To: design team
Subject: kick-off, robotic lawn mower

A garden-tool brand wants a robotic lawn mower to sell under its own name, and we will build it under contract. Its customers have lawns of up to 800 m² with walls, trees and slopes. They won't lay a boundary wire, and they won't trim a wide strip by hand afterwards. Plan for 40,000 a year.

What it must do:
- Mow 800 m² within a day, day or night, and find its own way, also under trees and beside the house.
- Cut at least 200 mm wide, and leave no more than 60 mm uncut along a wall on one side.
- Let the owner set the height of cut from 25 to 60 mm without reaching under it.
- Climb 40%, and cross 25 mm edges between lawns.
- Run for 1.8 hours on a charge at an average draw of 60 W.

Limits:
- No more than 700 mm long, 500 wide and 330 high, and under 18 kg. One person carries it by one handle.
- IP66. It lives outdoors in sun and rain, and is hosed down.

Safety:
- A stop control on top, and lifting the machine, must each bring the blades to rest within 2 seconds, even if the computer has failed.
- If it runs into something it must notice, stop and back off.

It must fit the brand's existing dock, made for 21.6 V lithium-ion packs. The dock gives 25.2 V and 4.4 A through two pads, 80 mm apart between centres and 127.5 mm above the ground, with an infrared beacon between them.

We are a plastics moulder with an assembly hall. Our largest press takes pieces up to 650 mm long. Assembly is by hand with power drivers, so joints must go together one way and be easy to check.

The designer's answer:

**What the brief comes down to**

I design for 15.7 kg, or 154 N.
- Slope: 40% is 21.8°, so gravity pulls back with 154 × 0.371 = 57 N. With a tenth of the weight as rolling drag, the wheels push 72 N.
- Area: 220 mm at 0.65 m/s covers 515 m² an hour. If a third goes to overlap and turns, 800 m² takes 2.3 hours: two charges.
- Energy: 60 W × 1.8 h = 108 Wh.

**1. Two driven wheels behind, two casters in front**

Two driven wheels also steer, so there is no steering gear. Four driven wheels would grip better, but they scrub the turf when it turns on the spot, and need two more motors. The drive wheels are 220 mm across. The casters are 80 mm, with 22 mm of trail.

**2. A disc pushed to one side**

A centred disc that leaves 60 mm at the wall would have to cut about 325 mm wide, half as much grass again from the same 60 W. I keep 220 mm and move the axis 65 mm to the right. The widest point is the wheel cap at 222.5 mm, so 222.5 − 65 − 110 = 47.5 mm stays uncut.

The right caster sets how far forward the disc can go. Its stem is 181 mm from the blade axis and its wheel sweeps 62 mm, which leaves 181 − 110 − 62 = 9 mm.

**3. Motors in the wheels**

Each wheel needs 72 × 0.11 / 2 = 4.0 N m at up to 57 rpm. A 3,000 rpm motor would need a gearbox of about 53:1, with its noise, wear and room in the hull. A direct-drive outer-rotor motor gives 4 N m rated and 9 peak, and puts its mass over the driven wheels.

The axle is fixed, hollow for the leads, and made of C45. Five times the whole weight on one wheel is 770 N. Where the mount begins to grip it, 35.5 mm from the tread's middle, the 14 mm seat with its 6.5 mm bore sees 770 × 35.5 / 257 = 106 MPa. C45 yields at 305 MPa or more, but the axle nut's pull comes on top and has to be worked out. A key takes the motor's reaction into a die-cast mount. Its four screws are unevenly spaced, so it fits one way only.

**4. A cutter that rises as one unit**

Swinging arms would put a row of pivots in the wet. Instead the blade motor sits in a cup that slides on two 8 mm rods, and one rubber bellows seals the cup to the hull. The cup travels 50 mm, for cuts from 20 to 70 mm.

A Tr8x2 screw moves it at 4 mm/s. For 100 N at 35% efficiency it needs 100 × 0.002 / (2π × 0.35) = 0.09 N m; the 4 W gearmotor has 0.32 at 120 rpm. The thread's slope is 2 / (π × 7) = 0.09, so friction above that holds the height without a brake.

The 100 W blade motor gives up to 0.34 N m at 2,800 rpm. Six loose blades swing back from stones. Each weighs about 2.6 g and pulls 0.0026 × 293² × 0.092 = 21 N on its shoulder screw. A guard rides with the cup, so it stays 12 mm below the blades at every setting. It is open in front for the grass. A foot or a child's hand fits in there too, so safe guarding is missed. Before release a comb must close the mouth down to the guard's edge. Its gaps have to be worked out in mowing trials, and its shape has to fit the 9 mm that the caster leaves. Small hands and feet still fit under that edge, which is up to 70 − 12 = 58 mm above the ground, so a label on the top panel, just in front of the handle, warns to keep children away while it mows.

**5. A sealed hull inside a loose coat**

Sealing the outer covers would mean sealing the handle, windows and charging slot. So a tub and an upper shell form the dry hull, with one silicone ring between them, squeezed from 3.5 to 2.8 mm by 14 screws. Most covers only shed water and take knocks. Two belong to the seal: the top panel, round its display and keys, and the lid over the antenna. The body is one moulding from handle to nose, about 580 mm long, with a 3.9 mm wall because it carries the mower.

**6. Eyes and antenna in a turret**

Satellite positioning fails under trees and a camera fails at night, so I use both and add a LiDAR. They sit in a turret on the right. The antenna is at the top, under a plastic cap, and the LiDAR and camera look forward from about 245 mm up. An aluminium bracket carries both and spreads their heat.

**7. Stopping without the computer**

- A latch lets the blade motor run. When it clears, three transistors short the windings.
- The stop button clears it through two magnets and two sensors, read through the closed deck.
- Each caster drops 8 mm when it hangs, and a magnet on its stem reports it. Both hanging for 0.2 s clear the latch.
- A broken sensor wire reads as a pressed button or a hanging caster.

**8. A bumper that floats alone**

If the whole body floated, its soft mounts would carry the mower each time it is lifted by the handle. So only the low strip moves: 10 mm back and 3 mm to each side. Its two springs of 3.3 N/mm, preloaded by 3 mm, give way at 20 N and absorb (20 + 86) / 2 × 0.01 = 0.53 J. At 0.3 m/s the mower carries 0.71 J, and the wheels brake the rest. The LiDAR must slow it to that speed near obstacles.

**Making it at 40,000 a year**

- Injection moulding: ASA for most outer covers, for sunlight; PC for the top panel and antenna lid; PP-GF30 for the tub, hatch and deck guard; PC-ABS for the upper shell; PA6-GF30 for loaded cutter and caster pieces; TPU for tyres. Most walls are 2.5 to 3 mm with about 1.5° of draft.
- Die casting in A380, then turning of the seats: drums, inner plates. The axle mounts are cast, then bored and tapped.
- Pressed rubber: hull seal, keypad, bellows, caster treads.
- Metal: turned axles and disc hub, bent caster rods, stamped blades, contacts and sensor bracket.
- Bought: motors, bearings, lead screw, LiDAR, camera, antenna, warning label, and a pack of twelve 18650 cells of 3 Ah.

**Cables**

- Wheel leads run through the axles.
- The blade motor's lead has a loop that pays out the 50 mm of travel.
- The link and stop leads let the top be lifted 80 mm and unplugged.
- The charging block plugs into a sealed socket from outside.

**Assembly and service**

1. Fit sockets, lift and bump sensors, and the cutting module into the tub.
2. Bolt on the finished hub motors, then fit the drive board.
3. Build the top with console, computer, sensors and body; lay the seal and close the hull.
4. Add deck guard, disc hub, battery, hatch and charging block.
5. Add bumper, casters and rear fender.
6. Fit disc, blades and skid plate last.

Blades come off from below with one screw each. The battery is behind eight screws. The turret's top ring prises off to reach the screws of the sensor band.

**Check against the brief**

The model doesn't yet have five things I call for: the comb at the guard's mouth, the sensing for lifts by one side or by the tail, a lowest setting of 25 mm, a UV-stabilised grade for the PC covers, and legs that let the cutting module fit only one way.

- Size: met, 624 × 445 × 295 mm.
- Mass: met, 15.7 kg.
- 800 m² a day: met by calculation, in two charges with 1.4 hours or more of charging between (6 / 4.4, and longer as the current tapers off).
- Finding its way at night, under trees and beside the house: to be tested.
- Cut width: met, 220 mm.
- Strip at the wall: 47.5 mm, on the right only. It's met if the mower keeps within 60 − 47.5 = 12.5 mm of the wall; that steering is to be tested.
- Height of cut: met, 20 to 70 mm. At 20 mm the guard is only 8 mm above the ground and will catch on bumps. At 25 mm it has 13 mm, so the setting must end there before release.
- 40% slope: torque not shown. 3.96 of 4 N m leaves nothing spare on the continuous rating, and the drag is a guess; how long the motors can give more has to be worked out. Grip on wet grass to be tested. At 0.4 it fails: 57 / 0.4 = 143 N is the whole load on the slope, and the casters take a share. Then the tread must grip better; moving weight back can't be enough.
- 25 mm edges: to be tested. A drive wheel carrying half the weight needs 77 × 0.07 = 5.4 N m of its 9. A caster needs a push of 2.5 times its load, so it must take edges at a run or one caster at a time. One needs 2.5 × 27 = 68 N, but the wheels push only 40 N at a grip of 0.4; if a run fails on wet grass, the casters must grow. The cutter must be raised first.
- 1.8 hours at 60 W: met, 21.6 × 6 / 60 = 2.16 hours. Cells of 2.55 Ah would give 1.84 hours, only 2% to spare, so a cold or aged pack would fall short. Those of 3 Ah cover the loss of a sixth of the capacity, and no more.
- IP66: to be tested; each hull is leak-tested on the line.
- Sun: to be tested; the PC covers need a UV-stabilised grade.
- Blades at rest in 2 s: to be tested for the stop button and for a full lift; I expect under one second of braking, after 0.2 s of delay for a lift. Missed with a failed computer for a lift by one side or by the tail, where the handle is: a caster then stays on the ground at first, and until it hangs only the tilt sensing can stop the blades. Before release, both of these lifts need sensing of their own, wired straight to the latch. What has to be worked out is how to feel a drive wheel hang, as its axle is fixed to the hull, and how to tell one hanging caster from uneven ground.
- Collision: to be tested from 0.3 m/s. At the full 0.65 m/s it carries 3.3 J and the bumper bottoms. A bar higher than the bumper's 108 mm, or anything behind the mower, doesn't touch the bumper at all. So the controller also counts a jump in wheel current as a hit if the mower stops gaining ground, in both directions, and keeps reversing to 0.3 m/s. On the level the wheels push 154 × 0.1 = 15 N. Blocked, they push until they slip: with about 100 N on them and a grip of only 0.4, that is 100 × 0.4 = 40 N, a clear jump, still to be tested. Up a slope they push as much as 72 N anyway, so there such hits still miss the brief until a threshold is found. It has to be tested on slopes, on wet grass where the wheels slip, and at 25 mm edges, which load the wheels as well.
- Carrying by one handle: to be tested with a jerk.
- Dock: met for voltage (6 cells × 4.2 = 25.2 V), current (4.4 A through a 6.3 A fuse), height (127.5 mm) and pad spacing (the contacts touch about 79 mm apart). Homing on the beacon is to be tested.
- Press: met, about 580 mm.
- Joints that go together one way: met for the axle mounts; missed for the cutting module, whose four legs stand in a square and fit four ways, so one must move; the rest to be tested in a trial build.

design.py (build123d, millimetres) builds the pieces and their assembly, and ends with product, the parts list, where each made piece names the folder of its shop programs. Its other words: bodies: what moves as one, the first standing still; joins: how the copies of a body hold; joints: a tree, each at 0 in the pose drawn; stops: copies that meet at the end of a range; couples: gears, screws, belts and cables; rolls: how it runs on the floor; springs: their two ends; cables: drawn only; order: each copy with the way it comes from, and how far; show: about six seconds of the product at work; along: threaded on before the wire is fixed; limbs: a latch, tab or flap that bends as part of its piece; yearly: how many are made in a year; spec: the ratings, loads, sizes and flows of such a product; drives: what moves each axis; tools: tool points with their payload; unit: two parts of one bought reducer or screw. Part 1 of 4:

FILE: design.py
"""Robotic lawn mower with a sensor turret: two hub-motor wheels, two casters, one offset blade disc on a powered lift.

x runs forward, y to the left and z up from the ground under the middle of the drive axle.
"""
import functools
import math
from itertools import accumulate

from build123d import *


def polar(radius, angle, centre=(0, 0)):
    return centre[0] + radius * math.cos(math.radians(angle)), centre[1] + radius * math.sin(math.radians(angle))


def ring_of(count, radius, start=0, centre=(0, 0)):
    return [polar(radius, start + 360 * k / count, centre) for k in range(count)]


def lean(height, draft):
    """How far a drafted wall leans over its height."""
    return abs(height) * math.tan(math.radians(draft))


def both(places):
    """The places and their mirror images on the other side of the mower."""
    return [(x, side * y, *rest) for x, y, *rest in places for side in (1, -1)]


def rect(x0, x1, y0, y1, r=0):
    return [(x0, y0, r), (x1, y0, r), (x1, y1, r), (x0, y1, r)]


def panel(at, length, width, r=0):
    return rect(at[0] - length / 2, at[0] + length / 2, at[1] - width / 2, at[1] + width / 2, r)


# Frames for features that are drawn along x (their x, y, z are the mower's y, z, x) or along y (x, z, -y).
AHEAD, ASIDE = Location(Plane.YZ), Location(Plane.XZ)

# ---- Mouldings and their screws
WALL, COVER, RIB = 3.0, 2.5, 1.6  # loaded shells, covers, ribs
DRAFT, FINE = 1.5, 0.6  # degrees on walls; on ribs, bosses and bores
BOSS, PILOT, CLEAR = 8.6, 3.3, 4.6  # for thread-forming screws of 4.2
BOSS_S, PILOT_S, CLEAR_S = 6.4, 2.3, 3.3  # for those of 2.9
PRESS = 0.09  # interference in a moulded seat

# ---- Turret
TURRET = (271.5, -92.5)
TURRET_R, TURRET_FOOT_R = 118.0, 120.6
BELLY_Z, FLOOR_Z, RIM_Z, TRAY_Z = 62, 130, 170, 192  # the tub's two undersides, its rim, and the top of the upper shell's tray
WAIST_Y = 150  # half of the tub's width between the wheels, at its rim
SKIRT_Z, NOSE_Z = 68.0, 109.0  # lower edges of the body: at its sides, over the bumper

# ---- Body: at each station the foot of the wall, the shoulder, the upper crease, the inner edge, and the wall's bulge
BODY_FLANK = [
    ((470, 72, 60), (459, 70, 176), (407, 60, 214), (389.5, 56, 224), 4),
    ((459, 130, 60), (450, 125, 178), (396, 106, 215), (380, 98, 225), 4),
    ((437, 171, 60), (431, 163, 181), (376, 138, 218), (361, 127, 228), 3),
    ((401, 196, 60), (398, 187, 185), (345, 157, 222), (333, 144, 232), 2),
    ((345, 208, 60), (345, 198, 191), (305, 165, 229), (298, 152, 237), 2),
    ((280, 212, 60), (280, 202, 204), (255, 168, 239), (250, 156, 245), 1.5),
    ((205, 212, 60), (205, 201, 221), (195, 168, 250), (192, 156, 254), 1.5)]
BODY_HANDLE = [
    ((128, 207, 60), (130, 193, 238), (135, 166, 262), (135, 153, 263), 2),
    ((55, 203.5, 60), (60, 178.5, 252), (67, 155, 272), (69, 141, 272), 2),
    ((-12, 192, 60), (0, 159, 264), (8, 140, 281), (12, 127, 280), 1.5),
    ((-75, 168, 60), (-53, 136, 274), (-40, 117, 287), (-32, 107, 285), 1),
    ((-118, 120, 60), (-85, 100, 280), (-68, 84, 290), (-58, 77, 287), 0.5),
    ((-135, 60, 60), (-97, 51, 281), (-78, 43, 290), (-68, 40, 287), 0.5)]
BODY_TIP = ((474, 0, 60), (463, 0, 176), (411, 0, 214), (392, 0, 224), 4)
BODY_TAIL = ((-138, 0, 60), (-100, 0, 281), (-80, 0, 290), (-70, 0, 287), 0.5)
BODY_BEFORE_TURRET = [
    ((358, -205, 50), (344, -203, 95), (338, -198, 95), (331, -191, 95), 0),
    ((364, -204.3, 55), (345, -200.5, 140), (339, -195.5, 141), (332, -188.5, 142), 0),
    ((371, -203.3, 60), (348, -198, 178), (342, -192, 184), (335, -185, 189), 0.3),
    ((384, -200.6, 60), (364, -195, 188), (353, -184, 201), (346, -178, 206), 1.2),
    ((406, -193, 60), (398, -186, 185), (368, -170, 206), (359, -166, 212), 2),
    ((437, -171, 60), (431, -163, 181), (385, -145, 211), (374, -140, 218), 3),
    ((459, -130, 60), (450, -125, 178), (399, -110, 213), (386, -105, 222), 4),
    ((470, -72, 60), (459, -70, 176), (408, -60, 214), (391, -56, 224), 4)]
BODY_BEHIND_TURRET = [
    ((150, -208, 56), (164, -197.5, 221), (166, -168, 249), (167, -155, 253), 1.5),
    ((164, -208.8, 50), (188, -201.5, 191), (190, -180, 217), (193, -173, 222), 1),
    ((174, -209.3, 42), (198, -204, 155), (204, -193, 167), (209, -187, 171), 0.5),
    ((181, -209.8, 32), (200, -206.3, 110), (206.5, -197, 112), (211.5, -191, 113), 0),
    ((186, -210.2, 20), (200.5, -208.7, 60), (207, -199.5, 60), (212, -193.5, 60), 0)]
BODY_BULGE_DROP, BODY_BLENDS = 22, (9, 5, 4)
BODY_WALL = 3.9  # it carries the mower by its handle, and the melt has far to run in it
ARCH = [(-150, 264), (-105, 254), (-44, 240), (-3, 231.5), (37, 223), (64, 211), (91, 189), (108, 163), (118, 136), (123.5, 102), (127.6, SKIRT_Z)]
BUMPER_SEAM, SEAM_GAP = 320, 1.5  # where the side strip ends and the bumper begins
SLOT_X, SLOT_W, SLOT_Z0, SLOT_Z1, SLOT_R, SLOT_FLARE = 463, 145, 111.5, 143.5, 9, 19  # charging slot, where it leaves the inside of the wall
BODY_POSTS = both([(25, 138, 256), (152, 161, 238), (408, 60, 192)])  # bosses, and the heights of their seats
HANDLE_POSTS = both([(-66, 99, 262), (-22, 130, 256)])
LINER_TOWER, LINER_GAP = 14, 1.4

# ---- Top panel, in its own tilted plane: outlines at the crown and at the foot of its bevel
PANEL_TILT, PANEL_Z = 7.5, 288.2
PANEL = Pos(0, 0, PANEL_Z) * Rot(0, PANEL_TILT, 0)
PANEL_CROWN = [(354, 0), (353, 48), (348, 82), (337, 108), (318, 124), (292, 133), (250, 138), (195, 139), (138, 136), (75, 127), (36, 116), (11, 98), (0, 60), (-3, 0)]
PANEL_FOOT = [(393.5, 0), (391, 55), (382, 96), (363, 124.5), (336, 141), (301, 149), (253, 153), (195, 153), (138, 150), (72, 138), (28, 127), (0, 107), (-12, 64), (-15, 0)]
PANEL_BEVEL, PANEL_RIM, PANEL_SEAT = -10.5, -12.5, -15.0
RECESS, RECESS_TOP, RECESS_FLOOR = -5.0, rect(90, 450, -260, 135, 52), rect(114, 450, -260, 123, 50)
CONSOLE_Y = 73
STOP_X, STOP_L, STOP_W, STOP_R, STOP_TOP, STOP_TRAVEL = 222, 42, 70, 8, 5.5, 4
STOP_POSTS, STOP_FLANGE = [(STOP_X, CONSOLE_Y + side * 43) for side in (1, -1)], 1.5
STOP_MAGNETS, STOP_MAGNET_W = both([(0, 22)]), -10.5  # wherever the button is pressed, one of the two moves by half the travel or more
STOP_FLOOR = RECESS - COVER - STOP_FLANGE - STOP_TRAVEL
STOP_SPRING_D, STOP_WIRE, STOP_SPRING_L = 14, 1.0, STOP_TOP - 2 - STOP_FLOOR
DISPLAY_X, DISPLAY_L, DISPLAY_W, DISPLAY_SEEN, WINDOW_T = 272, 44, 68, (38, 50), 2
KEY_X, KEY_PITCH, KEY_L, KEY_W, KEY_TOP = 309, 18, 14, 15, -2.2
KEYS = [(KEY_X, CONSOLE_Y + (k - 1.5) * KEY_PITCH) for k in range(4)]
KEY_SCREWS = [(KEY_X + x, CONSOLE_Y + y) for x, y in both([(14.5, 22), (-13.5, 37.5)])]
KEY_BOARD_TOP, KEY_SWITCH_H, KEY_GAP, KEYPAD_SQUEEZE = -14.0, 1.9, 0.3, 0.7  # the board squeezes the keypad's skirt against the panel
DIMPLE = panel((343, 53), 13, 26, 3)
WELL = [(249.5, 29.5, 5), (332, 29.5, 5), (332, 108, 5), (316, 122, 5), (249.5, 122, 5)]  # sealed room under the display and the keys
PANEL_POSTS = [*both([(30, 75), (150, 100)]), (170, 0), *STOP_POSTS]
LABEL_AT, LABEL_SIZE = (46, 0), (50, 90, 0.3)  # the warning label, on the flat behind the recess

# ---- Rear fender: sections (x, z) from the top edge down, at five distances from the middle
FENDER = {
    0: [(-58, 212), (-73, 209.5), (-91, 205), (-110, 196), (-127, 177), (-136.5, 143), (-139, 111), (-132, 67)],
    75: [(-55, 214), (-72, 211), (-90, 206.5), (-109, 197), (-126, 177), (-135.5, 143), (-138, 111), (-131, 67)],
    143: [(-36, 224.5), (-60, 221), (-84, 215), (-106, 202), (-123, 179), (-133, 143), (-136, 110), (-129, 67)],
    170: [(0, 228.5), (-34, 225), (-68, 217), (-97, 199), (-117, 173), (-128.5, 138), (-131, 107), (-125, 67)],
    220: [(0, 228.5), (-30, 224), (-57, 213.5), (-84, 192), (-105, 163), (-117, 129), (-119.5, 102), (-115, 67)]}
SCOOP = Pos(-123, 0, 67) * Rot(0, -13, 0) * AHEAD  # the slanted face that carries the grooves
SCOOP_EDGE = [(-178, -14, 0), (178, -14, 0), (130, 48, 24), (-130, 48, 24)]
GROOVE_PITCH, GROOVE_W, GROOVE_DEPTH, GROOVE_SLANT, GROOVE_H = 8.6, 4.2, 1.1, 55, 45
GROOVE_FIELDS = [(-165, -73), (-57, 57), (73, 165)]
FENDER_EARS, FENDER_EAR_Z = both([(-113.5, 30)]), 157
FENDER_FEET, FENDER_CORNER, SEAT = both([(-84, 115)]), 14, 0.5  # seat: height of the pads that such ears bear on
FENDER_WEBS = [(167, 2, 96), (218, 4, 113)]  # the wheel well's wall and its lip: y, thickness, and the radius that they leave free

# ---- Bumper and side strip
BUMPER_Z0, BUMPER_Z1, BUMPER_CHAMFER = 68, 108, 7
BUMPER_TRAVEL, BUMPER_SWAY = 10, 3  # backward, and to each side
BUMPER_PLAN = [(300, -215), (345, -212), (404, -200), (445, -174), (469, -131), (481, -72), (485, 0), (481, 72), (470, 132), (447, 176), (408, 205), (350, 219), (300, 221.5)]
BUMPER_SCOOP = (-165, 68, 85, 1.8)  # from and to across, its top, its depth
BUMPER_BEVEL = [(338, -216), (356, -216), (356, -212.8), (338, -209.7)]  # at its right end
SHELF = [(250, -240), (340, -240), (340, -207.8), (346, -204.5), (351, -199), (351, -184), (342, -146), (409, -135), (409, -75), (372, -64), (372, 64), (409, 75), (409, 135), (342, 146),
         (BUMPER_SEAM + SEAM_GAP, 185), (BUMPER_SEAM + SEAM_GAP, 240), (250, 240)]  # what is cut from behind its top
BUMPER_GUIDES, BUMPER_MAGNETS, BUMPER_WASHER = both([(358, 159), (412, 46)]), both([(384, 50)]), (4.3, 25, 1.25)
BUMPER_SPRINGS, BUMPER_SPRING_L, BUMPER_SPRING_D, BUMPER_WIRE, SPRING_CUP = both([(376, 22)]), 28, 10, 1.2, 6
BUMPER_SPRING_Z = BUMPER_Z1 + BUMPER_SPRING_D / 2 + 0.1
MAGNET_D, MAGNET_H, MAGNET_SEAT, BUMPER_MAGNET_TOP = 6, 3, 6.2, 128  # the magnets are glued into their seats
STRIP_X0, STRIP_PLAN, STRIP_WALL = 132, [(345, 220), (280, 221.8), (205, 221.5), (120, 216)], 2
STRIP_LAP, STRIP_GUIDE, STRIP_GUIDE_Y, STRIP_WASHER = 18, (165, 79), 200, (3.2, 18, 1)  # it rides with the bumper: on a tongue in front, and in a notch of the skirt behind

# ---- Turret covers
TURRET_Z0, TURRET_KINK, TURRET_Z1, TURRET_NARROW = 60, 186, 221, (201, 341)
TURRET_SCREWS = [(TURRET[0] + side * 76, -163.5) for side in (1, -1)]
GUARD_X, GUARD_Z0, GUARD_Z1, GUARD_R = (211, 334), 58, 117, 128.5
GUARD_GROOVES, GUARD_SCREWS, GUARD_SEAT = (96, 88.3, 80.6, 72.9), [(TURRET[0] + side * 32, 84.5) for side in (1, -1)], 202.5
BAND_Z0, BAND_Z1, BAND_CORNER_Z, BAND_HOLE_R = 223.5, 276.5, 280, 59
BAND_SCREWS = ring_of(4, 63.5, 45, TURRET)
BAND_VENTS = [TURRET[0] - 1.5 - 7 * k for k in range(5)] + [TURRET[0] - 40 - 4.8 * k for k in range(5)]
RAIN_AT, RAIN_D, RAIN_L = (374, 10), 15, 8.5
RAIN_GROOVES, RAIN_GROOVE = 17, (6, 3, 0.6)  # along the diagonal of the band's corner; pitch, width and depth
TRIM_Y, TRIM_TOP, SENSOR_X = (-137, 25.2), 271, 378.5
BROW = [(391, 271), (383, 263), (385, 229.5), (391, 225), (400, 225), (400, 271)]  # the hollow across the sensors' face, as x and z
LIDAR_AT, LIDAR_WINDOW, LIDAR_FUNNEL = (-32.5, 243), (73, 29), (390, rect(-72, 9, 227, 260, 4))  # funnel: the x of its mouth, and the mouth
CAMERA_AT, CAMERA_WINDOW, CAMERA_FUNNEL = (-103, 245), (30, 14), (385.2, rect(-134.5, -75, 230.5, 261.5, 6))
TRIM_VENTS, TRIM_VENT_Z = [-59 + 4.4 * k for k in range(16)], 266
RING_RIM_Z, RING_TOP_Z, RING_TOP_R, LIGHT_R, LIGHT_Z, CAP_R = 284.5, 295, 64.5, 58.5, 289, 54.5
RING_BEAD, HOOK_R, HOOK_SWEEP, HOOK_BRIDGE, HOOKS = (114.4, 279.2), 115, 6, 28, 4  # radius and top of the bead that the band's hooks catch
LIGHT_SEAT, LIGHT_GASKET = BAND_Z1 + 3.5, (55, 58.8, 1.5, 1)  # under the band screws' heads; radii, and thickness free and squeezed
BADGE = (30, 70, 2.5)  # raised plate on the centre cap
DOME_R, DOME_Z, DOME_LEDGE_R = 72, BAND_Z1 - COVER, 41  # the upper shell's dome, inside the turret

# ---- Drive wheels, each along its own z from the tyre's inner face
AXLE_Z, TRACK_IN, TYRE_W, TYRE_R, TREAD_R, RIM_R = 110, 174, 46, 110, 98.5, 94.5
BARS, BAR_BASE, BAR_TIP = 18, 12, 5  # from each side of the tyre; a notch parts each bar into two teeth
BAR_SPANS, NOTCH_SPANS, NOTCH_R = ((0.3, 31), (1.2, 27.5)), ((10.3, 16.2), (8.5, 18)), 103.5  # from its side, at the foot and at the crest
STAR, STAR_RIM = [(49, 1, 6), (75.5, 5, 2.5), (76, 17, 4)], [(54, -6, 6), (84, 0.5, 4), (86, 17, 7)]  # radius, angle and rounding of each point's corners
STAR_FLOOR, DRUM_TURN = 40.5, 29  # the drum's screws lie between the star's points
WHEEL_CAP_D, WHEEL_CAP_TOP, WHEEL_CAP_HOLE, CAP_BARB = 54, 48.5, 50, 24
CAP_ROOM = 0.2  # between the cap's barbs and the cover, and between its skirt and the drum
COVER_SCREWS, PLATE_SCREWS, TYRE_KEYS = ring_of(5, 86, 18), ring_of(5, 77), 10
TYRE_GRIP_R = RIM_R - 2  # the ribs in the tyre's bore are 2% under the drum's size
STATOR_D, STATOR_Z, STATOR_SLOTS, RING_D, RING_ID, RING_Z, POLES = 127, (11, 27), 27, 140, 128, (10, 28), 30
BEARING_6003, SEAL_D, SEAL_W = (17, 35, 10), 28, 5
WHEEL_SEAT, WHEEL_JOURNAL = BEARING_6003[1] - 0.02, BEARING_6003[0] - 0.015  # N7, as the outer rings turn under the load; the inner rings slide on
WAVE_WASHER, WAVE_GAP = (17.2, 22, 0.3), 0.8  # it preloads both bearings
BARREL_Z0, DRUM_WEB_Z, DRUM_LEDGE_Z, STOCK = 3, (34, 37), (28, 30.5), 0.5
AXLE_END, AXLE_SHOULDER, AXLE_SEAT_D, AXLE_COLLAR_D, AXLE_BORE, AXLE_THREAD = -50, -6.5, 14, 20, 6.5, (12, 1.25)
PLATE_GROOVE, PLATE_RING = (4.8, 2.65, 1.55), (137, 2)  # in the plate's spigot: start, width and depth of the groove; its O-ring
KEY_SIZE, KEYWAY_DEPTH, KEYWAYS, LEAD_SLOT = 4, 2.5, [(-28.5, -14.5), (14.5, 24.5)], (13.5, 26, 6)  # DIN 6885 keys
MOUNT_Z0, MOUNT_FACE, MOUNT_D, MOUNT_HUB_D, MOUNT_RING = -31.5, WAIST_Y - lean(RIM_Z - AXLE_Z, DRAFT) - TRACK_IN, 72, 24, (60, 2)
AXLE_SHIM, AXLE_RING, AXLE_GLAND = (14.05, 26, 2), (14, 3), (19, 4)  # a support washer shuts an O-ring in the mount, outside the keyway
MOUNT_R, MOUNT_ANGLES = 24, (45, 135, 253, 287)  # unevenly spaced, so that the wedge goes on one way only and a driver passes the battery bay
MOUNT_Z1, MOUNT_SCREWS = AXLE_SHOULDER - AXLE_SHIM[2], [polar(MOUNT_R, angle) for angle in MOUNT_ANGLES]
MOUNT_TILT = Pos(0, 0, MOUNT_FACE) * Rot(DRAFT, 0, 0)  # the flange lies on the tub's drafted wall
WHEELS = [Pos(0, -TRACK_IN, AXLE_Z) * Rot(90, 0, 0), Pos(0, TRACK_IN, AXLE_Z) * Rot(0, 0, 180) * Rot(90, 0, 0)]  # right, left

# ---- Casters, each about its stem
CASTERS, CASTER_TRAIL, CASTER_R, CASTER_W, CASTER_HUB_R, CASTER_HUB_W = [(382, -104), (382, 104)], 22, 40, 41, 19, 48
ROD_D, ROD_BEND, ROD_OFFSET, ROD_CROSS_Z, ROD_END, ROD_TOP = 8, 12, 40, 86, 23, 151
CASTER_GROOVES, CASTER_BEARING_Y, HUB_CAP = 30, 12, (15.6, 33.6, 1.4)  # cap: its recess, the hub's mouth round it, and its floor
BEARING_608, BUSH = (8, 22, 7), (8.2, 10, 8, 15, 1)  # bush: bore, which closes to 8.12 in its seat, outside, length, flange and its thickness
COLLAR_Z, SOCKET_Z, CASTER_DROP, STEM_CAP_TOP, CASTER_TOWER_Z = 98.5, (107.5, 135), 8, 155.5, 157
SOCKET_SCREWS, STEM_PIN, STEM_PIN_Z = ring_of(3, 20), (3, 12), 147.5

TUB_SIDE = [(-105, -WAIST_Y, 30), (95, -WAIST_Y, 30), (135, -174, 30), (362, -174, 40), (424, -112, 40)]
TUB = TUB_SIDE + [(x, -y, r) for x, y, r in TUB_SIDE[::-1]]
WELL_X, FLANGE, SEAL_GROOVE, SEAL_SECTION = 80, 5.2, (-1.1, 3.1, 2.8), (-0.4, 2.4, 3.5)  # groove and seal: from and to, outside the tub's line; depth or height
LUG_Z, LUG_TOP = RIM_Z - 3.5, RIM_Z + 15
LUGS = both([(-113.5, 72), (-55, 158.5), (58, 158.5), (172, 182.5), (271.5, 182.5), (399, 149), (432.5, 84)])
HUMP_FOOT, HUMP_TOP, HUMP_Z = [(-52, -131, 90), (338, -131, 20), (338, 131, 20), (-52, 131, 90)], [(2, -128, 72), (335, -128, 17), (335, 128, 17), (2, 128, 72)], 280
BAY_X, BAY_L, BAY_W, BAY_TOP, HATCH_RIM = -56.5, 63, 146, 110, 7.5  # the hatch's screws stand so far outside the bay
BAY, BAY_SOCKET, BAY_SOCKET_HOLE, BAY_NOSE_Z = panel((BAY_X, 0), BAY_L, BAY_W, 5), (BAY_X, 63), (26, 10, 2), BAY_TOP - 11
BAY_BLADES, BAY_BLADE = (-7, 0, 7), (0.8, 5, 8)  # the socket's blades: plus, thermistor and minus
HATCH_SCREWS = [(BAY_X + side * (BAY_L / 2 + HATCH_RIM), y) for side in (-1, 1) for y in (-56, 0, 56)] + both([(BAY_X, BAY_W / 2 + HATCH_RIM)])
BATTERY, BATTERY_Z, BATTERY_PAD, BATTERY_PADS = (61, 144, 42), BELLY_Z + 4, (44, 30, 3), both([(BAY_X, 32)])
GASKET = (1.1, 4.5, 2)  # from and to, outside the bay; thickness
GROMMET_HOLE, GROMMET_SQUEEZE, SENSOR_LEAD, THIN_LEAD = 14, 0.14, 4, 2.2  # each grommet comes on its cable, whose plug passes the hole
TRAY_GROMMETS, VENT_AT, VENT_HOLE = [(368, -56), (368, -32.5), (368, -10)], (330, 60), 11
NOSE_SOCKET, NOSE_HOLE, NOSE_OUTLET = (398, 0), 16, (12, -13)  # the charging block is plugged in from outside; x and z of the plug's outlet
TUB_SPRUE, SHELL_SPRUE = (60, 0), polar(46, 180, TURRET)
BELLY_RIB, DECK_RIBS, SIDE_RIBS, FLOOR_RIBS = 2.5, (18, 76, 106), (150, 195, 240, 275, 315), [(120, -140), (88, 10), (130, 152)]
SPEAKER_AT, LOCATOR_AT, AERIAL_AT = (262, 2), (165, 50), (160, -55)  # in the panel's plane
SPEAKER_HOLE, SPEAKER_COLLAR = 22, (26, 7)  # the collar, across and high, leads the rain on the deck past the speaker
BRACKET_Z, BRACKET_X, BRACKET_SCREWS = 202, 346.4, [(364, -79.5), (364, 13)]

# ---- Boards: place, size and mounting holes
PCB, STANDOFF = 1.6, 7
DRIVE_BOARD, DRIVE_SIZE, DRIVE_HOLES = (175, 82, FLOOR_Z + WALL + STANDOFF), (150, 120), [*both([(-69, 54), (69, 54), (0, 54)]), (0, 0)]
MAIN_BOARD, MAIN_SIZE, MAIN_HOLES = (88, 0, 243), (104, 120), both([(-46, 54), (46, 54)])  # hangs with its parts downward
GNSS_Z, GNSS_R, GNSS_HOLES = DOME_Z + 2, 53, ring_of(3, 46, 0)
HALL_SIZE, HALL_REACH, LOW_STANDOFF = (34, 16), 12, 4  # the sensor lies so far from the board's screw
LIFT_SENSORS = [(x - HALL_REACH, y, CASTER_TOWER_Z + COVER + STANDOFF) for x, y in CASTERS]
BUMP_SENSORS = [(x + 4.5, y - math.copysign(HALL_REACH, y), FLOOR_Z + WALL + LOW_STANDOFF) for x, y in BUMPER_MAGNETS[::-1]]  # ahead of the magnets, where the field falls fastest
STOP_BOARD, STOP_SIZE, STOP_HOLES, STOP_REACH = (203, CONSOLE_Y, 239.4), (38, 56), both([(-14, 20)]), 14.5  # hangs under the deck, with a sensor under each magnet

# ---- Cutting module, about the blade's axis, at its highest setting
BLADE_AT = (205, -65)  # as far forward as the right caster's swing allows, and 48 from the side
CUT_Z, CUT_TRAVEL, CUT_R, BLADES = 70, 50, 110, 6
BLADE_L, BLADE_W, BLADE_T, BLADE_HOLE, BLADE_PIVOT_R, BLADE_EDGE = 35, 18, 0.6, 6, 84, 20
BLADE_X0 = CUT_R - 0.4 - BLADE_PIVOT_R - BLADE_L  # its corners reach the cut's edge
PIVOT_SHOULDER, LARGE_WASHER = 1.2, (4.3, 12, 1)
DISC_R, DISC_Z, DISC_HUB_Z, DISC_SCREWS = 95, CUT_Z + PIVOT_SHOULDER + LARGE_WASHER[2], 82, ring_of(3, 16, 30)
HUB_D, HUB_TOP, HUB_PILOT_D, SKID_BEARING_Z, SKID_R, SKID_Z = 44, 94, 15, 65, 72, 61
CUP_R, CUP_Z0, CUP_Z1, MOTOR_D, MOTOR_L, MOTOR_HOLES, SPINDLE_SEAL = 29, 98, 217, 48, 54, ring_of(6, 18), (16, 4)
MOTOR_SCREWS, DECK_SCREWS = MOTOR_HOLES[::2], MOTOR_HOLES[1::2]
GUIDES, LEAD_AT, NUT_Z = both([(0, 42)]), (38, 0), 205  # the nut lies within 1.6 guide lengths of the rods
NUT_SCREWS, CUP_NECK, CUP_FEET = both([(LEAD_AT[0], 8)]), (27.8, 106), (8, 1.2)  # the feet carry the deck guard, which squeezes the bellows' floor by a fifth
EAR_Z, EAR_W, BASE_Z, BRACKET_TOP, LEGS = (195, CUP_Z1), 30, FLOOR_Z + WALL + 2, 221, ring_of(4, 60, 45)
BELLOWS_R, BELLOWS_HOLE_R, BELLOWS_FOLDS, BELLOWS_WALL, BELLOWS_FLOOR = (33, 48), 50, 4, 1, 1.5  # its wall unrolls to 165, and spans 90 at the lowest cut
HOME_MAGNET, GEARMOTOR_SCREWS = (-36, 0), both([(LEAD_AT[0], 8.5)])
GUIDE_L, GEARMOTOR, LEAD_D, LEAD_PITCH, NUT_FLANGE, SHAFT_FLAT, MOTOR_THREAD = 86, (25, 42), 8, 2, 3.5, 3.5, 8.5
HEIGHT_SENSOR = (HOME_MAGNET[0], HOME_MAGNET[1] - HALL_REACH)
PIVOT_D, PIVOT_HEAD, PIVOT_THREAD, PIVOT_SOCKET = 5.7, (9.5, 2), 7, (3, 2)  # the blades' shoulder screws
DECK_R, DECK_Z0, DECK_Z1, DECK_NOSE, DECK_RIB_PITCH = 114, 58, 102, (68, 100), 8  # nose: where its ramp starts and ends; degrees between the ribs
DECK_SEAT = CUP_Z0 - CUP_FEET[1]

# ---- Charging holder
THROAT, THROAT_X, POCKET, POCKET_X = rect(-69, 69, 119.5, 135.5, 5), 452, rect(-31, 31, 117, 138, 2), 434
CONTACT_Y, CONTACT_W, CONTACT_T, HOLDER_SCREWS = 60, 9, 0.4, both([(408, 22)])
CONTACT_FLAT, CONTACT_BENDS, CONTACT_RADIUS, CONTACT_K = (-5.5, 30.2), [(10.5, 30), (22, -75)], 1.5, 0.43  # ends of the blank; where and how far it is bent
CONTACT_LEAD, CONTACT_EYE, SLOT_MIDDLE = 7.5, 1.6, (SLOT_Z0 + SLOT_Z1) / 2  # the lead is soldered into an eye

# ---- Sensors on their bracket
BRACKET_T, BRACKET_Y, BRACKET_EDGES, BRACKET_TAB, BRACKET_TOE = 2, (-122, 21), (210, 262), 16, 371
SENSOR_BACK = BRACKET_X + BRACKET_T
LIDAR_SIZE, LIDAR_LENSES, CAMERA_SIZE, CAMERA_LENS, LENS_SEAT = (76, 32), [(0, 22), (-25.5, 15), (25.5, 15)], (34, 22), 11, 4  # lenses: place across, diameter
LIDAR_SCREWS, CAMERA_SCREWS = [[(y + side * reach, z) for side in (1, -1)] for (y, z), reach in ((LIDAR_AT, 33), (CAMERA_AT, 11))]
THERMAL_PAD, SPEAKER_D, SPEAKER_FOAM = (54, 26, 1.2), 36, (24, 2)  # foam: bore and thickness

# ---- What stands on the boards, in each board's own frame
DRIVE_SOCKETS = {"battery": (-66, 0), "pack heat": (-70, 16), "right wheel": (-48, -51), "left wheel": (-48, 51), "blade": (26, -51), "height sensor": (-15, -53), "height motor": (52, -53),
                 "right lift": (70, -40), "right bump": (70, -27), "charge": (68, -11), "dock": (70, 7), "left bump": (70, 21), "left lift": (70, 34), "stop": (50, 53), "link": (20, 53)}
MAIN_SOCKETS = {"link": (-20, -54), "locator": (28, -54), "keys": (46, -29), "display": (46, -12), "speaker": (46, 2), "rain": (46, 11), "positioning": (46, 24),
                "lidar": (26, -12.5), "camera": (26, 0), "aerial": (-26, 43)}
BRIDGES, BRIDGE_SIZE = [(-46, -26), (-46, 26), (28, -26)], (16, 11, 3.5)  # right wheel, left wheel, blade
PROCESSOR_AT, PROCESSOR_SIZE = (-8, -4), (17, 17, 1.6)
SINK, SINK_FINS = (28, 3, 14), (7, 1.3)  # side, base and height; count and thickness
KEY_BOARD = [(KEY_X + x, CONSOLE_Y + y, r) for x, y, r in ((-17.5, -41.2, 2), (20, -36.5, 7), (20, 36.5, 7), (-17.5, 41.2, 2))]
KEY_SOCKET, HALL_SOCKET, STOP_SOCKET, GNSS_SOCKET = (KEY_X + 15, CONSOLE_Y), (-HALL_REACH, 0), (-13, 0), (10, 32)
BOARD_HOLE, ANTENNA = 3.2, (60, 7)
MAIN_FRAME, STOP_FRAME = (Pos(*at) * Rot(180, 0, 0) for at in (MAIN_BOARD, STOP_BOARD))
LIFT_FRAMES, BUMP_FRAMES = [Pos(*at) for at in LIFT_SENSORS], [Pos(*at) * Rot(0, 0, math.copysign(90, at[1])) for at in BUMP_SENSORS]  # right, left
HEIGHT_FRAME = Pos(*HEIGHT_SENSOR, BRACKET_TOP + STANDOFF) * Rot(0, 0, 90)  # about the blade's axis
HALL_FRAMES = [*LIFT_FRAMES, *BUMP_FRAMES, Pos(*BLADE_AT) * HEIGHT_FRAME]

# ---- Standard parts. Screws: diameter; head's diameter, side, height and crown; tip's diameter and length
SCREWS = {"TAPPING 2.9": (2.9, 5.5, 1.4, 2.4, 3.6, 0.6, 2.3), "TAPPING 4.2": (4.2, 8, 2, 3.5, 5.2, 0.8, 3.4), "ISO7045 M3": (3, 5.6, 1.1, 2.4, 3.6, 2.3, 0.4),
          "ISO7045 M4": (4, 8, 1.4, 3.1, 5.4, 3.1, 0.5), "ISO7380 M4": (4, 7.6, 0.6, 2.2, 3.8, 3.1, 0.5), "ISO4762 M5": (5, 8.5, 4.5, 5, 7.7, 3.8, 0.6)}
TEETH_BITE = 0.3  # of push-on and push-in retaining rings


# ================================================================ Features
def outline(corners, z=0.0, grow=0.0):
    """A closed wire through corners (x, y, radius), counter-clockwise, moved outward by grow."""
    spots, bends = [Vector(c[0], c[1], z) for c in corners], []
    for k, spot in enumerate(spots):
        a, b = (spot - spots[k - 1]).normalized(), (spots[(k + 1) % len(spots)] - spot).normalized()
        turn = math.atan2(a.cross(b).Z, a.dot(b))
        out = Vector(a.Y + b.Y, -a.X - b.X) / (1 + a.dot(b))
        spot += out * grow
        r = max(corners[k][2] + math.copysign(1, turn) * grow, 0.3) if len(corners[k]) > 2 and corners[k][2] else 0
        back = r * math.tan(abs(turn) / 2)
        bends.append((spot - a * back, spot + (b - a).normalized() * r * (1 / math.cos(turn / 2) - 1), spot + b * back, r))
    edges = []
    for (start, middle, end, r), after in zip(bends, bends[1:] + bends[:1]):
        edges += [Edge.make_three_point_arc(start, middle, end)] if r else []
        edges.append(Edge.make_line(end, after[0]))
    return Wire(edges)


def blend(*wires):
    """A solid with straight flanks through the wires."""
    return Solid.make_loft(list(wires), ruled=True)


def moved(points, grow, closed=False):
    """Points of a counter-clockwise curve in a plane, moved outward by grow."""
    spots = [Vector(*p) for p in points]
    before, after = (spots[-1:] + spots[:-1], spots[1:] + spots[:1]) if closed else (spots[:1] + spots[:-1], spots[1:] + spots[-1:])
    ways = [sum((v.normalized() for v in (p - a, b - p) if v.length), Vector()).normalized() for a, p, b in zip(before, spots, after)]
    return [(p.X + t.Y * grow, p.Y - t.X * grow) for p, t in zip(spots, ways)]


def curve(points, z, grow=0.0, closed=False, like=None):
    """A spline through the points at height z, paced as the curve that it is like."""
    like = like or points
    marks = [0, *accumulate(math.dist(a, b) for a, b in zip(like, like[1:] + like[:closed]))]
    return Edge.make_spline([(x, y, z) for x, y in moved(points, grow, closed)], periodic=closed, parameters=marks)


def shut(edge, *corners):
    """The open curve, closed by straight lines through the corners."""
    return Wire([edge, *Wire.make_polygon([edge @ 1, *((x, y, (edge @ 0).Z) for x, y in corners), edge @ 0], close=False).edges()])


def pad(corners, z0, z1, draft=0.0, grow=0.0):
    """The outline extruded from z0 to z1; with draft it narrows toward z1."""
    if not draft:
        return Solid.extrude(Face(outline(corners, z0, grow)), (0, 0, z1 - z0))
    return blend(outline(corners, z0, grow), outline(corners, z1, grow - lean(z1 - z0, draft)))


def block(x0, x1, y0, y1, z0, z1):
    return Solid.make_box(x1 - x0, y1 - y0, z1 - z0, Plane((x0, y0, z0)))


def rod(d, z0, z1, at=(0, 0), draft=0.0):
    """A round pad or hole of diameter d at z0; with draft it narrows toward z1."""
    plane = Plane((at[0], at[1], z0), x_dir=(1, 0, 0), z_dir=(0, 0, z1 - z0))
    if not draft:
        return Solid.make_cylinder(d / 2, abs(z1 - z0), plane)
    return Solid.make_cone(d / 2, d / 2 - lean(z1 - z0, draft), abs(z1 - z0), plane)


def post(d, tip, root, at=(0, 0), draft=FINE):
    """A boss of diameter d at its tip, which widens toward its root."""
    return rod(d, tip, root, at, -draft)


def pilot(d, mouth, floor, at=(0, 0)):
    """A cored hole for a thread-forming screw, of diameter d halfway down."""
    return rod(d + lean(floor - mouth, FINE), mouth, floor, at, FINE)


def rib(a, b, tip, root, width=RIB, draft=FINE):
    """A rib from a to b, of that width at its tip."""
    length, angle = math.dist(a, b), math.degrees(math.atan2(b[1] - a[1], b[0] - a[0]))
    return Pos(*a) * Rot(0, 0, angle) * pad(rect(0, length, -width / 2, width / 2), tip, root, -draft)


def gusset(x, tip, root, width=RIB):
    """A rib along x that starts at x, and ends at the x of tip and of root at their heights."""
    return blend(*[outline(rect(x, end, -half, half), z) for (end, z), half in ((tip, width / 2), (root, width / 2 + lean(root[1] - tip[1], FINE)))])


def tab(at, top, width, reach, root):
    """An ear that is drawn along x from its root, past a screw by reach; at the screw it is COVER thick and its top lies at that height."""
    return AHEAD * pad(panel((at[1], top - COVER / 2), width, COVER), at[0] + reach, root, -0.5, -lean(reach, 0.5))


def turned(profile, at=(0, 0), start=0, angle=360):
    """The profile (radius, z) revolved about an upright axis."""
    face = Face(Wire.make_polygon([(r, 0, z) for r, z in profile]))
    return Pos(*at) * Rot(0, 0, start) * Solid.revolve(face, angle, Axis.Z)


def spun(shape, count, start=0):
    return [Rot(0, 0, start + 360 * k / count) * shape for k in range(count)]


def tower(d, tip, root, at, wall=COVER, draft=DRAFT):
    """A hollow post that takes a screw at its tip: its outside, and the room for the driver."""
    way = math.copysign(1, root - tip)
    return post(d, tip, root - way * 0.5, at, draft), post(d - 2 * wall, tip + way * wall, root + way, at, draft)


def largest(shape):
    return max(shape.solids(), key=lambda s: s.area)


def cut(*tools):
    add(list(tools), mode=Mode.SUBTRACT)


def keep(tool):
    add(tool, mode=Mode.INTERSECT)


def headings(points, marks):
    """Tangents of a fair spline through the points, held back where it would swing past them."""
    curve, out = Edge.make_spline(points, parameters=marks).geom_adaptor(), []
    rates = [(q - p) / (n - m) for p, q, m, n in zip(points, points[1:], marks, marks[1:])]
    for mark, a, b in zip(marks, rates[:1] + rates, rates + rates[-1:]):
        out.append(Vector(*(math.copysign(min(abs(t), 2.5 * abs(u), 2.5 * abs(v)), u) if u * v > 0 and t * u > 0 else t * (u * v < 0 and abs(t) < 0.1)
                            for t, u, v in zip(Vector(curve.DN(mark, 1)), a, b))))
    return out


def skin(stations, wall, blends):
    """A sculpted wall. Each station is a section, as points on the outer face; splines join the stations into rails.
    The wall lies behind (along the rails) x (across them). blends: how far the crease at each inner rail is rounded."""
    grid = [[Vector(p) for p in station] for station in stations]
    marks = [0, *accumulate(sum((q - p).length for p, q in zip(a, b)) / len(a) for a, b in zip(grid, grid[1:]))]
    outer, inner = [], []
    for station, along in zip(grid, zip(*(headings(list(points), marks) for points in zip(*grid)))):
        across, inside = [(q - p).normalized() for p, q in zip(station, station[1:])], []
        for k, p in enumerate(station):
            a, b = (along[k].cross(across[j]).normalized() for j in (max(k - 1, 0), min(k, len(across) - 1)))
            inside.append(p - (a + b) * (wall / (1 + a.dot(b))))
        level = Vector(across[-1].X, across[-1].Y)  # the last edge is plumb but for its draft
        inside[-1] -= across[-1] * (((inside[-1] - station[-1]).dot(level.normalized()) + lean(wall, DRAFT)) / level.length)
        outer.append(rounded(station, blends))
        inner.append(rounded(inside, [size / 2 for size in blends]))
    outside, inside = ([Edge.make_spline(list(p), headings(list(p), marks), parameters=marks, scale=False) for p in zip(*side)] for side in (outer, inner))
    stops = [k for k in range(len(outside)) if k % 3 != 2]
    faces = [Face.make_surface_from_curves(outside[k], inside[k]) for k in (0, -1)]
    for j, k in zip(stops, stops[1:]):
        face = Face.make_surface_from_curves(outside[j], outside[k]) if k == j + 1 else Shell.make_loft([Wire([edge]) for edge in outside[j:k + 1]]).face()
        faces += [face, Face.make_surface_from_curves(inside[j], inside[k])]
        for end in (0, -1):
            edge = min(face.edges(), key=lambda e: (e @ 0 + e @ 1 - outer[end][j] - outer[end][k]).length)
            way = 1 if (edge @ 0 - outer[end][j]).length < 1e-3 else -1
            faces.append(Face.make_surface_from_curves(edge, Edge.make_line(*(inner[end][j], inner[end][k])[::way])))
    return Solid(Shell(faces))


def rounded(points, blends):
    """The section with three points in place of each crease: where its blend starts, its crown, and where it ends."""
    out = [points[0]]
    for before, p, after, size in zip(points, points[1:], points[2:], blends):
        size = min(size, 0.4 * (before - p).length, 0.4 * (after - p).length)
        a, b = (before - p).normalized() * size, (after - p).normalized() * size
        out += [p + a, p + (a + b) / 4, p + b]
    return out + [points[-1]]


def under(shell, at, depth):
    """The plane that lies depth inside the shell's upper face, over the place at."""
    point, normal = max(shell.find_intersection_points(Axis((*at, 0), (0, 0, 1))), key=lambda hit: hit[0].Z)
    normal *= math.copysign(1, normal.Z)
    return Plane(point - normal * depth, z_dir=normal)


# ================================================================ Covers
def mirrored(station):
    return (*((x, -y, z) for x, y, z in station[:-1]), station[-1])


def turret_room(gap):
    """The turret's outside, with a gap round it."""
    return turned([(0, 40), (TURRET_FOOT_R + 0.3 + gap, 40), (TURRET_R - 0.6 + gap, 300), (0, 300)], TURRET, 90)


@functools.cache
def body_wall():
    stations = []
    for foot, shoulder, crease, edge, bulge in [*BODY_BEFORE_TURRET, BODY_TIP, *BODY_FLANK, *BODY_HANDLE, BODY_TAIL, *map(mirrored, BODY_HANDLE[::-1]), *BODY_BEHIND_TURRET]:
        down = Vector(foot) - Vector(shoulder)
        out = Vector(shoulder[0] - edge[0], shoulder[1] - edge[1]).normalized()
        belly = Vector(shoulder) + down.normalized() * min(BODY_BULGE_DROP, 0.3 * down.length) + out * bulge
        stations.append([foot, belly, shoulder, crease, edge])
    return skin(stations, BODY_WALL, BODY_BLENDS)


def arch_room(rise=0.0):
    """All that lies under the body's lower edge."""
    arch = Edge.make_spline([(x, z + rise) for x, z in ARCH])
    step = BUMPER_SEAM - BUMPER_TRAVEL - 1
    corners = [(ARCH[-1][0], SKIRT_Z + rise), (step - 2, SKIRT_Z + rise), (step, NOSE_Z), (500, NOSE_Z), (500, 0), (ARCH[0][0], 0), (ARCH[0][0], ARCH[0][1] + rise)]
    side = Face(Wire([arch, *Wire.make_polygon(corners, close=False).edges()]))
    return ASIDE * Pos(0, 0, -240) * Solid.extrude(side, (0, 0, 480))


def charging_slot():
    mouth = lambda x: outline(panel((0, SLOT_MIDDLE), SLOT_W + 2 * x * math.tan(math.radians(SLOT_FLARE)), SLOT_Z1 - SLOT_Z0 + x / 20, SLOT_R), SLOT_X + x)
    return AHEAD * blend(mouth(-6), mouth(14))


def make_body():
    wall, posts = body_wall(), BODY_POSTS + HANDLE_POSTS
    front, back, top = STRIP_GUIDE[0] + BOSS_S / 2 + 1, STRIP_GUIDE[0] - BUMPER_TRAVEL - BOSS_S / 2 - 1, STRIP_GUIDE[1] + BOSS_S / 2 + 0.6
    with BuildPart() as part:
        add(wall)
        cut(arch_room())
        cut(turret_room(0.8))
        cut(charging_slot())
        cut(ASIDE * pad([(back - 2, SKIRT_Z - 5), (front + 2, SKIRT_Z - 5), (front, top, 3), (back, top, 3)], -STRIP_GUIDE_Y, -220))  # notch for the side strip's guide
        add([post(BOSS, z, 300, (x, y)).split(under(wall, (x, y), BODY_WALL / 2), Keep.BOTTOM) for x, y, z in posts])
        cut(*[rod(PILOT, z, under(wall, (x, y), BODY_WALL).origin.Z - 0.5, (x, y), FINE) for x, y, z in posts])
    return part.part

@functools.cache
def handle_trough():
    stations = []
    for _, shoulder, _, edge, _ in [*BODY_HANDLE[2:], BODY_TAIL, *map(mirrored, BODY_HANDLE[:1:-1])]:
        edge, out = Vector(edge), Vector(shoulder[0] - edge[0], shoulder[1] - edge[1]).normalized()
        z = ARCH[1][1] + 1 + (shoulder[0] - 4 - ARCH[1][0]) * (ARCH[3][1] - ARCH[1][1]) / (ARCH[3][0] - ARCH[1][0])
        hits = body_wall().find_intersection_points(Axis((edge.X, edge.Y, z + COVER), out))
        reach = min(far for point, _ in hits if (far := (point - edge).dot(out)) > 0)
        level = Vector(edge.X, edge.Y, z)
        stations.append([edge + out * 0.5 - Vector(0, 0, BODY_WALL + LINER_GAP), level + out * 4.5 - Vector(0, 0, 5), level + out * (reach - LINER_GAP)])
    return skin(stations, COVER, (8,))


def make_handle_liner():
    trough = handle_trough()
    with BuildPart() as part:
        add(trough)
        for x, y, z in HANDLE_POSTS:
            outside, room = tower(LINER_TOWER, z, 225, (x, y))
            add(outside.split(under(trough, (x, y), COVER / 2), Keep.TOP))
            cut(room, rod(CLEAR, z + 1, z - 4, (x, y)))
    return part.part


def band_wire(z, grow=0.0):
    """The sensor band from above: a circle with its front left quarter squared off."""
    x, y, r, corner = *TURRET, TURRET_R + grow, max(6 + grow, 1)
    bend = Edge.make_three_point_arc(*((*polar(corner, a, (x + r - corner, y + r - corner)), z) for a in (0, 45, 90)))
    back = Edge.make_three_point_arc(*((*polar(r, a, TURRET), z) for a in (90, 225, 360)))
    return Wire([bend, Edge.make_line(bend @ 1, back @ 0), back, Edge.make_line(back @ 1, bend @ 0)])


def make_top_panel():
    whole = lambda half: half + [(x, -y) for x, y in half[-2:0:-1]]
    foot, crown = whole(PANEL_FOOT), whole(PANEL_CROWN)
    ring = lambda points, z, grow: Wire([curve(points, z, grow, True, foot)])
    dip = lambda drop, grow: blend(outline(RECESS_FLOOR, RECESS - drop, grow), outline(RECESS_TOP, 0.2 - drop, grow), outline(RECESS_TOP, 3, grow + 0.5))
    ledge, face = RECESS - WINDOW_T, RECESS - COVER
    with BuildPart() as part:
        add(blend(ring(foot, PANEL_RIM, 0.1), ring(foot, PANEL_BEVEL, 0), ring(crown, 0, 0)) - dip(0, 0))
        cut(blend(ring(foot, PANEL_BEVEL - COVER, -1.2), ring(crown, -COVER, -1.2)) - dip(COVER, 0.6))
        cut(PANEL.inverse() * blend(band_wire(215, 1.3), band_wire(280, 0.7)))
        add(pad(WELL, PANEL_SEAT, face + 0.8, -FINE, 1) - pad(WELL, PANEL_SEAT - 1, face + 1, FINE, -1))
        add([pad(panel((DISPLAY_X, CONSOLE_Y), DISPLAY_L, DISPLAY_W, 6), ledge - 2, face + 0.5, -DRAFT, 1.6), pad(DIMPLE, face - 2, face + 0.5, -DRAFT, 2)])
        add([post(BOSS_S, KEY_BOARD_TOP, face + 0.5, at) for at in KEY_SCREWS])
        add([post(BOSS_S, PANEL_SEAT, (RECESS if x > RECESS_FLOOR[0][0] else 0) - 2, (x, y)) for x, y in PANEL_POSTS])
        cut(*[pilot(PILOT_S, PANEL_SEAT - 1, RECESS - 1.6, at) for at in KEY_SCREWS],
            *[pilot(PILOT_S, PANEL_SEAT - 1, (RECESS if x > RECESS_FLOOR[0][0] else 0) - 1.6, (x, y)) for x, y in PANEL_POSTS])
        cut(pad(panel((DISPLAY_X, CONSOLE_Y), DISPLAY_L, DISPLAY_W, 6), ledge, 0, -DRAFT, 0.1), pad(DIMPLE, RECESS - 2, 0, -10))
        cut(pad(panel((DISPLAY_X, CONSOLE_Y), *DISPLAY_SEEN, 1), -12, 0), pad(panel((STOP_X, CONSOLE_Y), STOP_L, STOP_W, STOP_R), -9, 0, grow=0.3),
            *[pad(panel(at, KEY_L, KEY_W, 3), -9, 0, grow=0.3) for at in KEYS])
    return part.part


def fender_form(inset):
    """The fender as a solid, and with an inset the room inside it."""
    def section(y):
        points = FENDER[abs(y)]
        (x0, z0), (x1, z1) = moved(points, -inset)[0], moved(points, -inset)[-1]
        corners = [(x1 + 1, z1 - 5), (25, z1 - 5), (25, z0), (x0 + 3, z0 + 0.2)] if inset else [(20, z1 + 6), (20, z0 - 12), (x0 + 0.3, z0 - 10)]
        return ASIDE * Pos(0, 0, -y - math.copysign(bool(inset and abs(y) == max(FENDER)), y)) * shut(curve(points, 0, -inset, like=FENDER[143]), *corners)
    across = sorted({*FENDER, *(-y for y in FENDER)})
    form = Solid.make_loft([section(y) for y in across[2:-2]]).fuse(blend(*map(section, across[:3])), blend(*map(section, across[-3:])))
    return form - SCOOP * blend(outline(SCOOP_EDGE, inset, inset * 0.4), outline(SCOOP_EDGE, inset - 14, inset * 0.4 + 20))


def fender_grooves():
    """Slanted grooves in three fields; each is clipped to its field, and to the sloping ends of the scoop."""
    run, grooves = GROOVE_H / math.tan(math.radians(GROOVE_SLANT)), []
    for y0, y1 in GROOVE_FIELDS:
        field = Face(outline([(y0, 3), (y1, 3), (min(y1, SCOOP_EDGE[2][0] - 4), GROOVE_H), (max(y0, 4 - SCOOP_EDGE[2][0]), GROOVE_H)]))
        for k in range(round((y1 - y0 + run) / GROOVE_PITCH)):
            y = y0 + k * GROOVE_PITCH
            strip = field & Face(outline([(y, 0), (y + GROOVE_W, 0), (y + GROOVE_W - run, GROOVE_H + 1), (y - run, GROOVE_H + 1)]))
            if strip and strip.area > 25:
                grooves.append(Solid.extrude(SCOOP * Pos(0, 0, GROOVE_DEPTH) * strip.face(), (-GROOVE_DEPTH - 0.6, 0, 0)))
    return grooves


def make_rear_fender():
    edge = max(FENDER)
    webs = [AHEAD * pad(panel((side * y, 150), width, 200), -8, -140, -0.5, -0.3) - ASIDE * rod(2 * free, -230, 230, (0, AXLE_Z)) for y, width, free in FENDER_WEBS for side in (1, -1)]
    with BuildPart() as part:
        add(fender_form(0))
        cut(fender_form(COVER).cut(*webs))
        keep(AHEAD * pad([(FENDER_CORNER + 1 - edge, 60), (edge - FENDER_CORNER - 1, 60), (edge - 1, 60 + FENDER_CORNER + 4, 9), (edge - 1, 240), (1 - edge, 240), (1 - edge, 60 + FENDER_CORNER + 4, 9)], 10, -145, FINE))
        cut(block(-150, 30, -edge, edge, 50, SKIRT_Z))
        add([SCOOP * pad(rect(y - 12, y + 12, -12, 3), 0, COVER) & AHEAD * pad(rect(y - 11.8, y + 11.8, BELLY_Z - 4, 80), -118, -126, 1) for _, y in FENDER_FEET])
        cut(*fender_grooves())
        add([tab(at, FENDER_EAR_Z, 16, 6, -132) for at in FENDER_EARS] + [tab(at, BELLY_Z - SEAT, 22, 7, -120) for at in FENDER_FEET])
        for places, z in ((FENDER_EARS, FENDER_EAR_Z), (FENDER_FEET, BELLY_Z - SEAT)):  # the ears are forked, so that they draw with the rest
            cut(*[pad([(x - CLEAR_S / 2, y - CLEAR_S / 2, 1.6), (x + 10, y - CLEAR_S / 2 - 0.12), (x + 10, y + CLEAR_S / 2 + 0.12), (x - CLEAR_S / 2, y + CLEAR_S / 2, 1.6)], z - 5, z + 1) for x, y in places])
    return part.part


def bumper_form(plan, inset, foot, behind):
    """The strip's section along its plan: an upright face, a chamfer and a flat top."""
    face, top = BUMPER_Z1 - BUMPER_CHAMFER, BUMPER_Z1 - min(inset, COVER)
    levels = [(foot, -inset), (face - inset * 0.4, -inset - lean(face - foot, 2)), (top, -inset * 0.6 - BUMPER_CHAMFER - 1)]
    return blend(*[shut(curve(plan, z, grow), *behind) for z, grow in levels])


def strip_face(inset):
    """All that lies behind the side strip's face, or so far inside it."""
    top = BUMPER_Z1 - inset
    levels = (60, 0.2), (top - BUMPER_CHAMFER + inset * 0.6, -0.9), (top + 2, -BUMPER_CHAMFER - 3)
    return blend(*[shut(curve(STRIP_PLAN, z, grow - inset), (120, 190), (345, 190)) for z, grow in levels])


def guide_window(x, y):
    """The springs centre its V on the post; a push from the side rides up a flank, and so draws the bumper back as well."""
    r = BOSS / 2 + 0.04
    half, apex, end = r + BUMPER_SWAY, x - r * math.sqrt(2), x + r + BUMPER_TRAVEL
    return [(apex, y, r - 1), (apex + half, y - half, 2), (end, y - half, 2), (end, y + half, 2), (apex + half, y + half, 2)]


def make_bumper():
    (y0, y1, top, depth), root = BUMPER_SCOOP, BUMPER_Z0 + STRIP_WALL + 0.6
    tongue = pad(rect(BUMPER_SEAM - STRIP_LAP, BUMPER_SEAM + 6, 212, 225), root, BUMPER_Z1 - BUMPER_CHAMFER - 3, DRAFT) & strip_face(STRIP_WALL)
    with BuildPart() as part:
        add(bumper_form(BUMPER_PLAN, 0, BUMPER_Z0, [(290, 0)]))
        cut(pad(SHELF, BUMPER_Z0 - 2, BUMPER_Z1 + 1, -FINE), pad(BUMPER_BEVEL, BUMPER_Z0 - 2, BUMPER_Z1 + 1, -2))
        add(tongue)
        cut(pad(rect(BUMPER_SEAM, BUMPER_SEAM + SEAM_GAP + 0.5, 205, 225), root, BUMPER_Z0 - 1, -DRAFT) & strip_face(STRIP_WALL))  # the core's draft under the tongue
        cut(bumper_form(BUMPER_PLAN, 3.5, BUMPER_Z0 - 1, [(280, 0)]))
        scoop = block(420, 500, y0, y1, BUMPER_Z0 - 1, top) - blend(*[shut(curve(BUMPER_PLAN, z, grow), (290, 0)) for z, grow in ((BUMPER_Z0 - 2, -depth - 0.2), (top + 1, -0.1))])
        cut(scoop)
        for x, y in BUMPER_SPRINGS:  # cups for their front ends
            cup = panel((x + BUMPER_SPRING_L - SPRING_CUP / 2, y), SPRING_CUP, BUMPER_SPRING_D + 0.8)
            add(pad(cup, BUMPER_Z1 - 1, BUMPER_SPRING_Z + 4, FINE, 2) - Pos(-3) * pad(cup, BUMPER_Z1, 125, -FINE) - pad(cup, BUMPER_Z1, 125, -FINE))
        for at in BUMPER_MAGNETS:
            add(post(MAGNET_D + 4, BUMPER_MAGNET_TOP, BUMPER_Z1 - 1, at))
            cut(rod(MAGNET_SEAT, BUMPER_MAGNET_TOP - MAGNET_H, 135, at), post(MAGNET_D, BUMPER_MAGNET_TOP - MAGNET_H - 2, 100, at))
        cut(*[pad(guide_window(*at), 100, 112) for at in BUMPER_GUIDES])
    return part.part


def make_side_strip():
    def form(inset):
        x0, x1, z0, z1 = STRIP_X0 + inset, BUMPER_SEAM + inset, BUMPER_Z0 + inset, BUMPER_Z1 - inset
        return strip_face(inset) & ASIDE * pad([(x0, z0), (x1, z0), (x1, z1), (x0 + 16, z1, 4)], -208 + inset, -225, 0.7)
    flank = body_wall() & block(100, 340, 190, 230, 62, 115)
    with BuildPart() as part:
        add(form(0))
        cut(form(STRIP_WALL))
        for behind in (0, 2, 4):
            cut(Pos(0, BUMPER_SWAY + 0.5 - behind) * flank)
        add(ASIDE * post(BOSS_S, -STRIP_GUIDE_Y, -225, STRIP_GUIDE) & strip_face(STRIP_WALL / 2))
        cut(ASIDE * pilot(PILOT_S, 1 - STRIP_GUIDE_Y, -225, STRIP_GUIDE) & strip_face(STRIP_WALL))
    return part.part


def turret_radius(z):
    return TURRET_FOOT_R - (TURRET_FOOT_R - TURRET_R) * (z - TURRET_Z0) / (TURRET_Z1 - TURRET_Z0)


def make_turret_wall():
    outer = [(TURRET_FOOT_R, TURRET_Z0), (turret_radius(TURRET_KINK - 3), TURRET_KINK - 3), (turret_radius(TURRET_KINK) - 0.5, TURRET_KINK + 3), (TURRET_R, TURRET_Z1)]
    ledge = [(97, TURRET_Z1 - COVER), (TURRET_R - 1.5, TURRET_Z1 - COVER - 0.36), (TURRET_R - 1.5, TURRET_Z1 - 0.05), (97, TURRET_Z1 - 0.38)]
    (x0, x1), top = TURRET_NARROW, TRAY_Z + 3
    with BuildPart() as part:
        add(turned([*outer, *[(r - COVER, z + (0.05 if z < TURRET_Z1 else -0.02)) for r, z in outer[::-1]]], TURRET, 214, 142))
        add(turned(ledge, TURRET, 216, 108))
        cut(*[ASIDE * pad(rect(a, b, 40, top, 6), 60, 215, -1) for a, b in ((120, x0 - 2), (x1 - 2, 420))])
        for x, z in GUARD_SCREWS:  # cups for the guard's bosses
            add(ASIDE * post(BOSS_S + 5, GUARD_SEAT - 2.2, 215, (x, z), DRAFT) & rod(2 * turret_radius(z) - 2, 60, 110, TURRET))
            cut(ASIDE * post(BOSS_S + 0.6, GUARD_SEAT, 215, (x, z), DRAFT), ASIDE * rod(CLEAR_S, 190, 205, (x, z)))
        brace = rod(2 * turret_radius(RIM_Z) - 2, 150, 190, TURRET)  # ribs that bear on the upper shell's skirt
        add([ASIDE * pad(panel((x, RIM_Z), RIB, 14), FLANGE + 2.1 - TUB_SIDE[2][1], 215, -0.5) & brace for x, _ in GUARD_SCREWS])
        cut(*[pad(rect(x - CLEAR_S / 2, x + CLEAR_S / 2, y - CLEAR_S / 2, y + 25, CLEAR_S / 2 - 0.05), 215, 225) for x, y in TURRET_SCREWS])
    return part.part
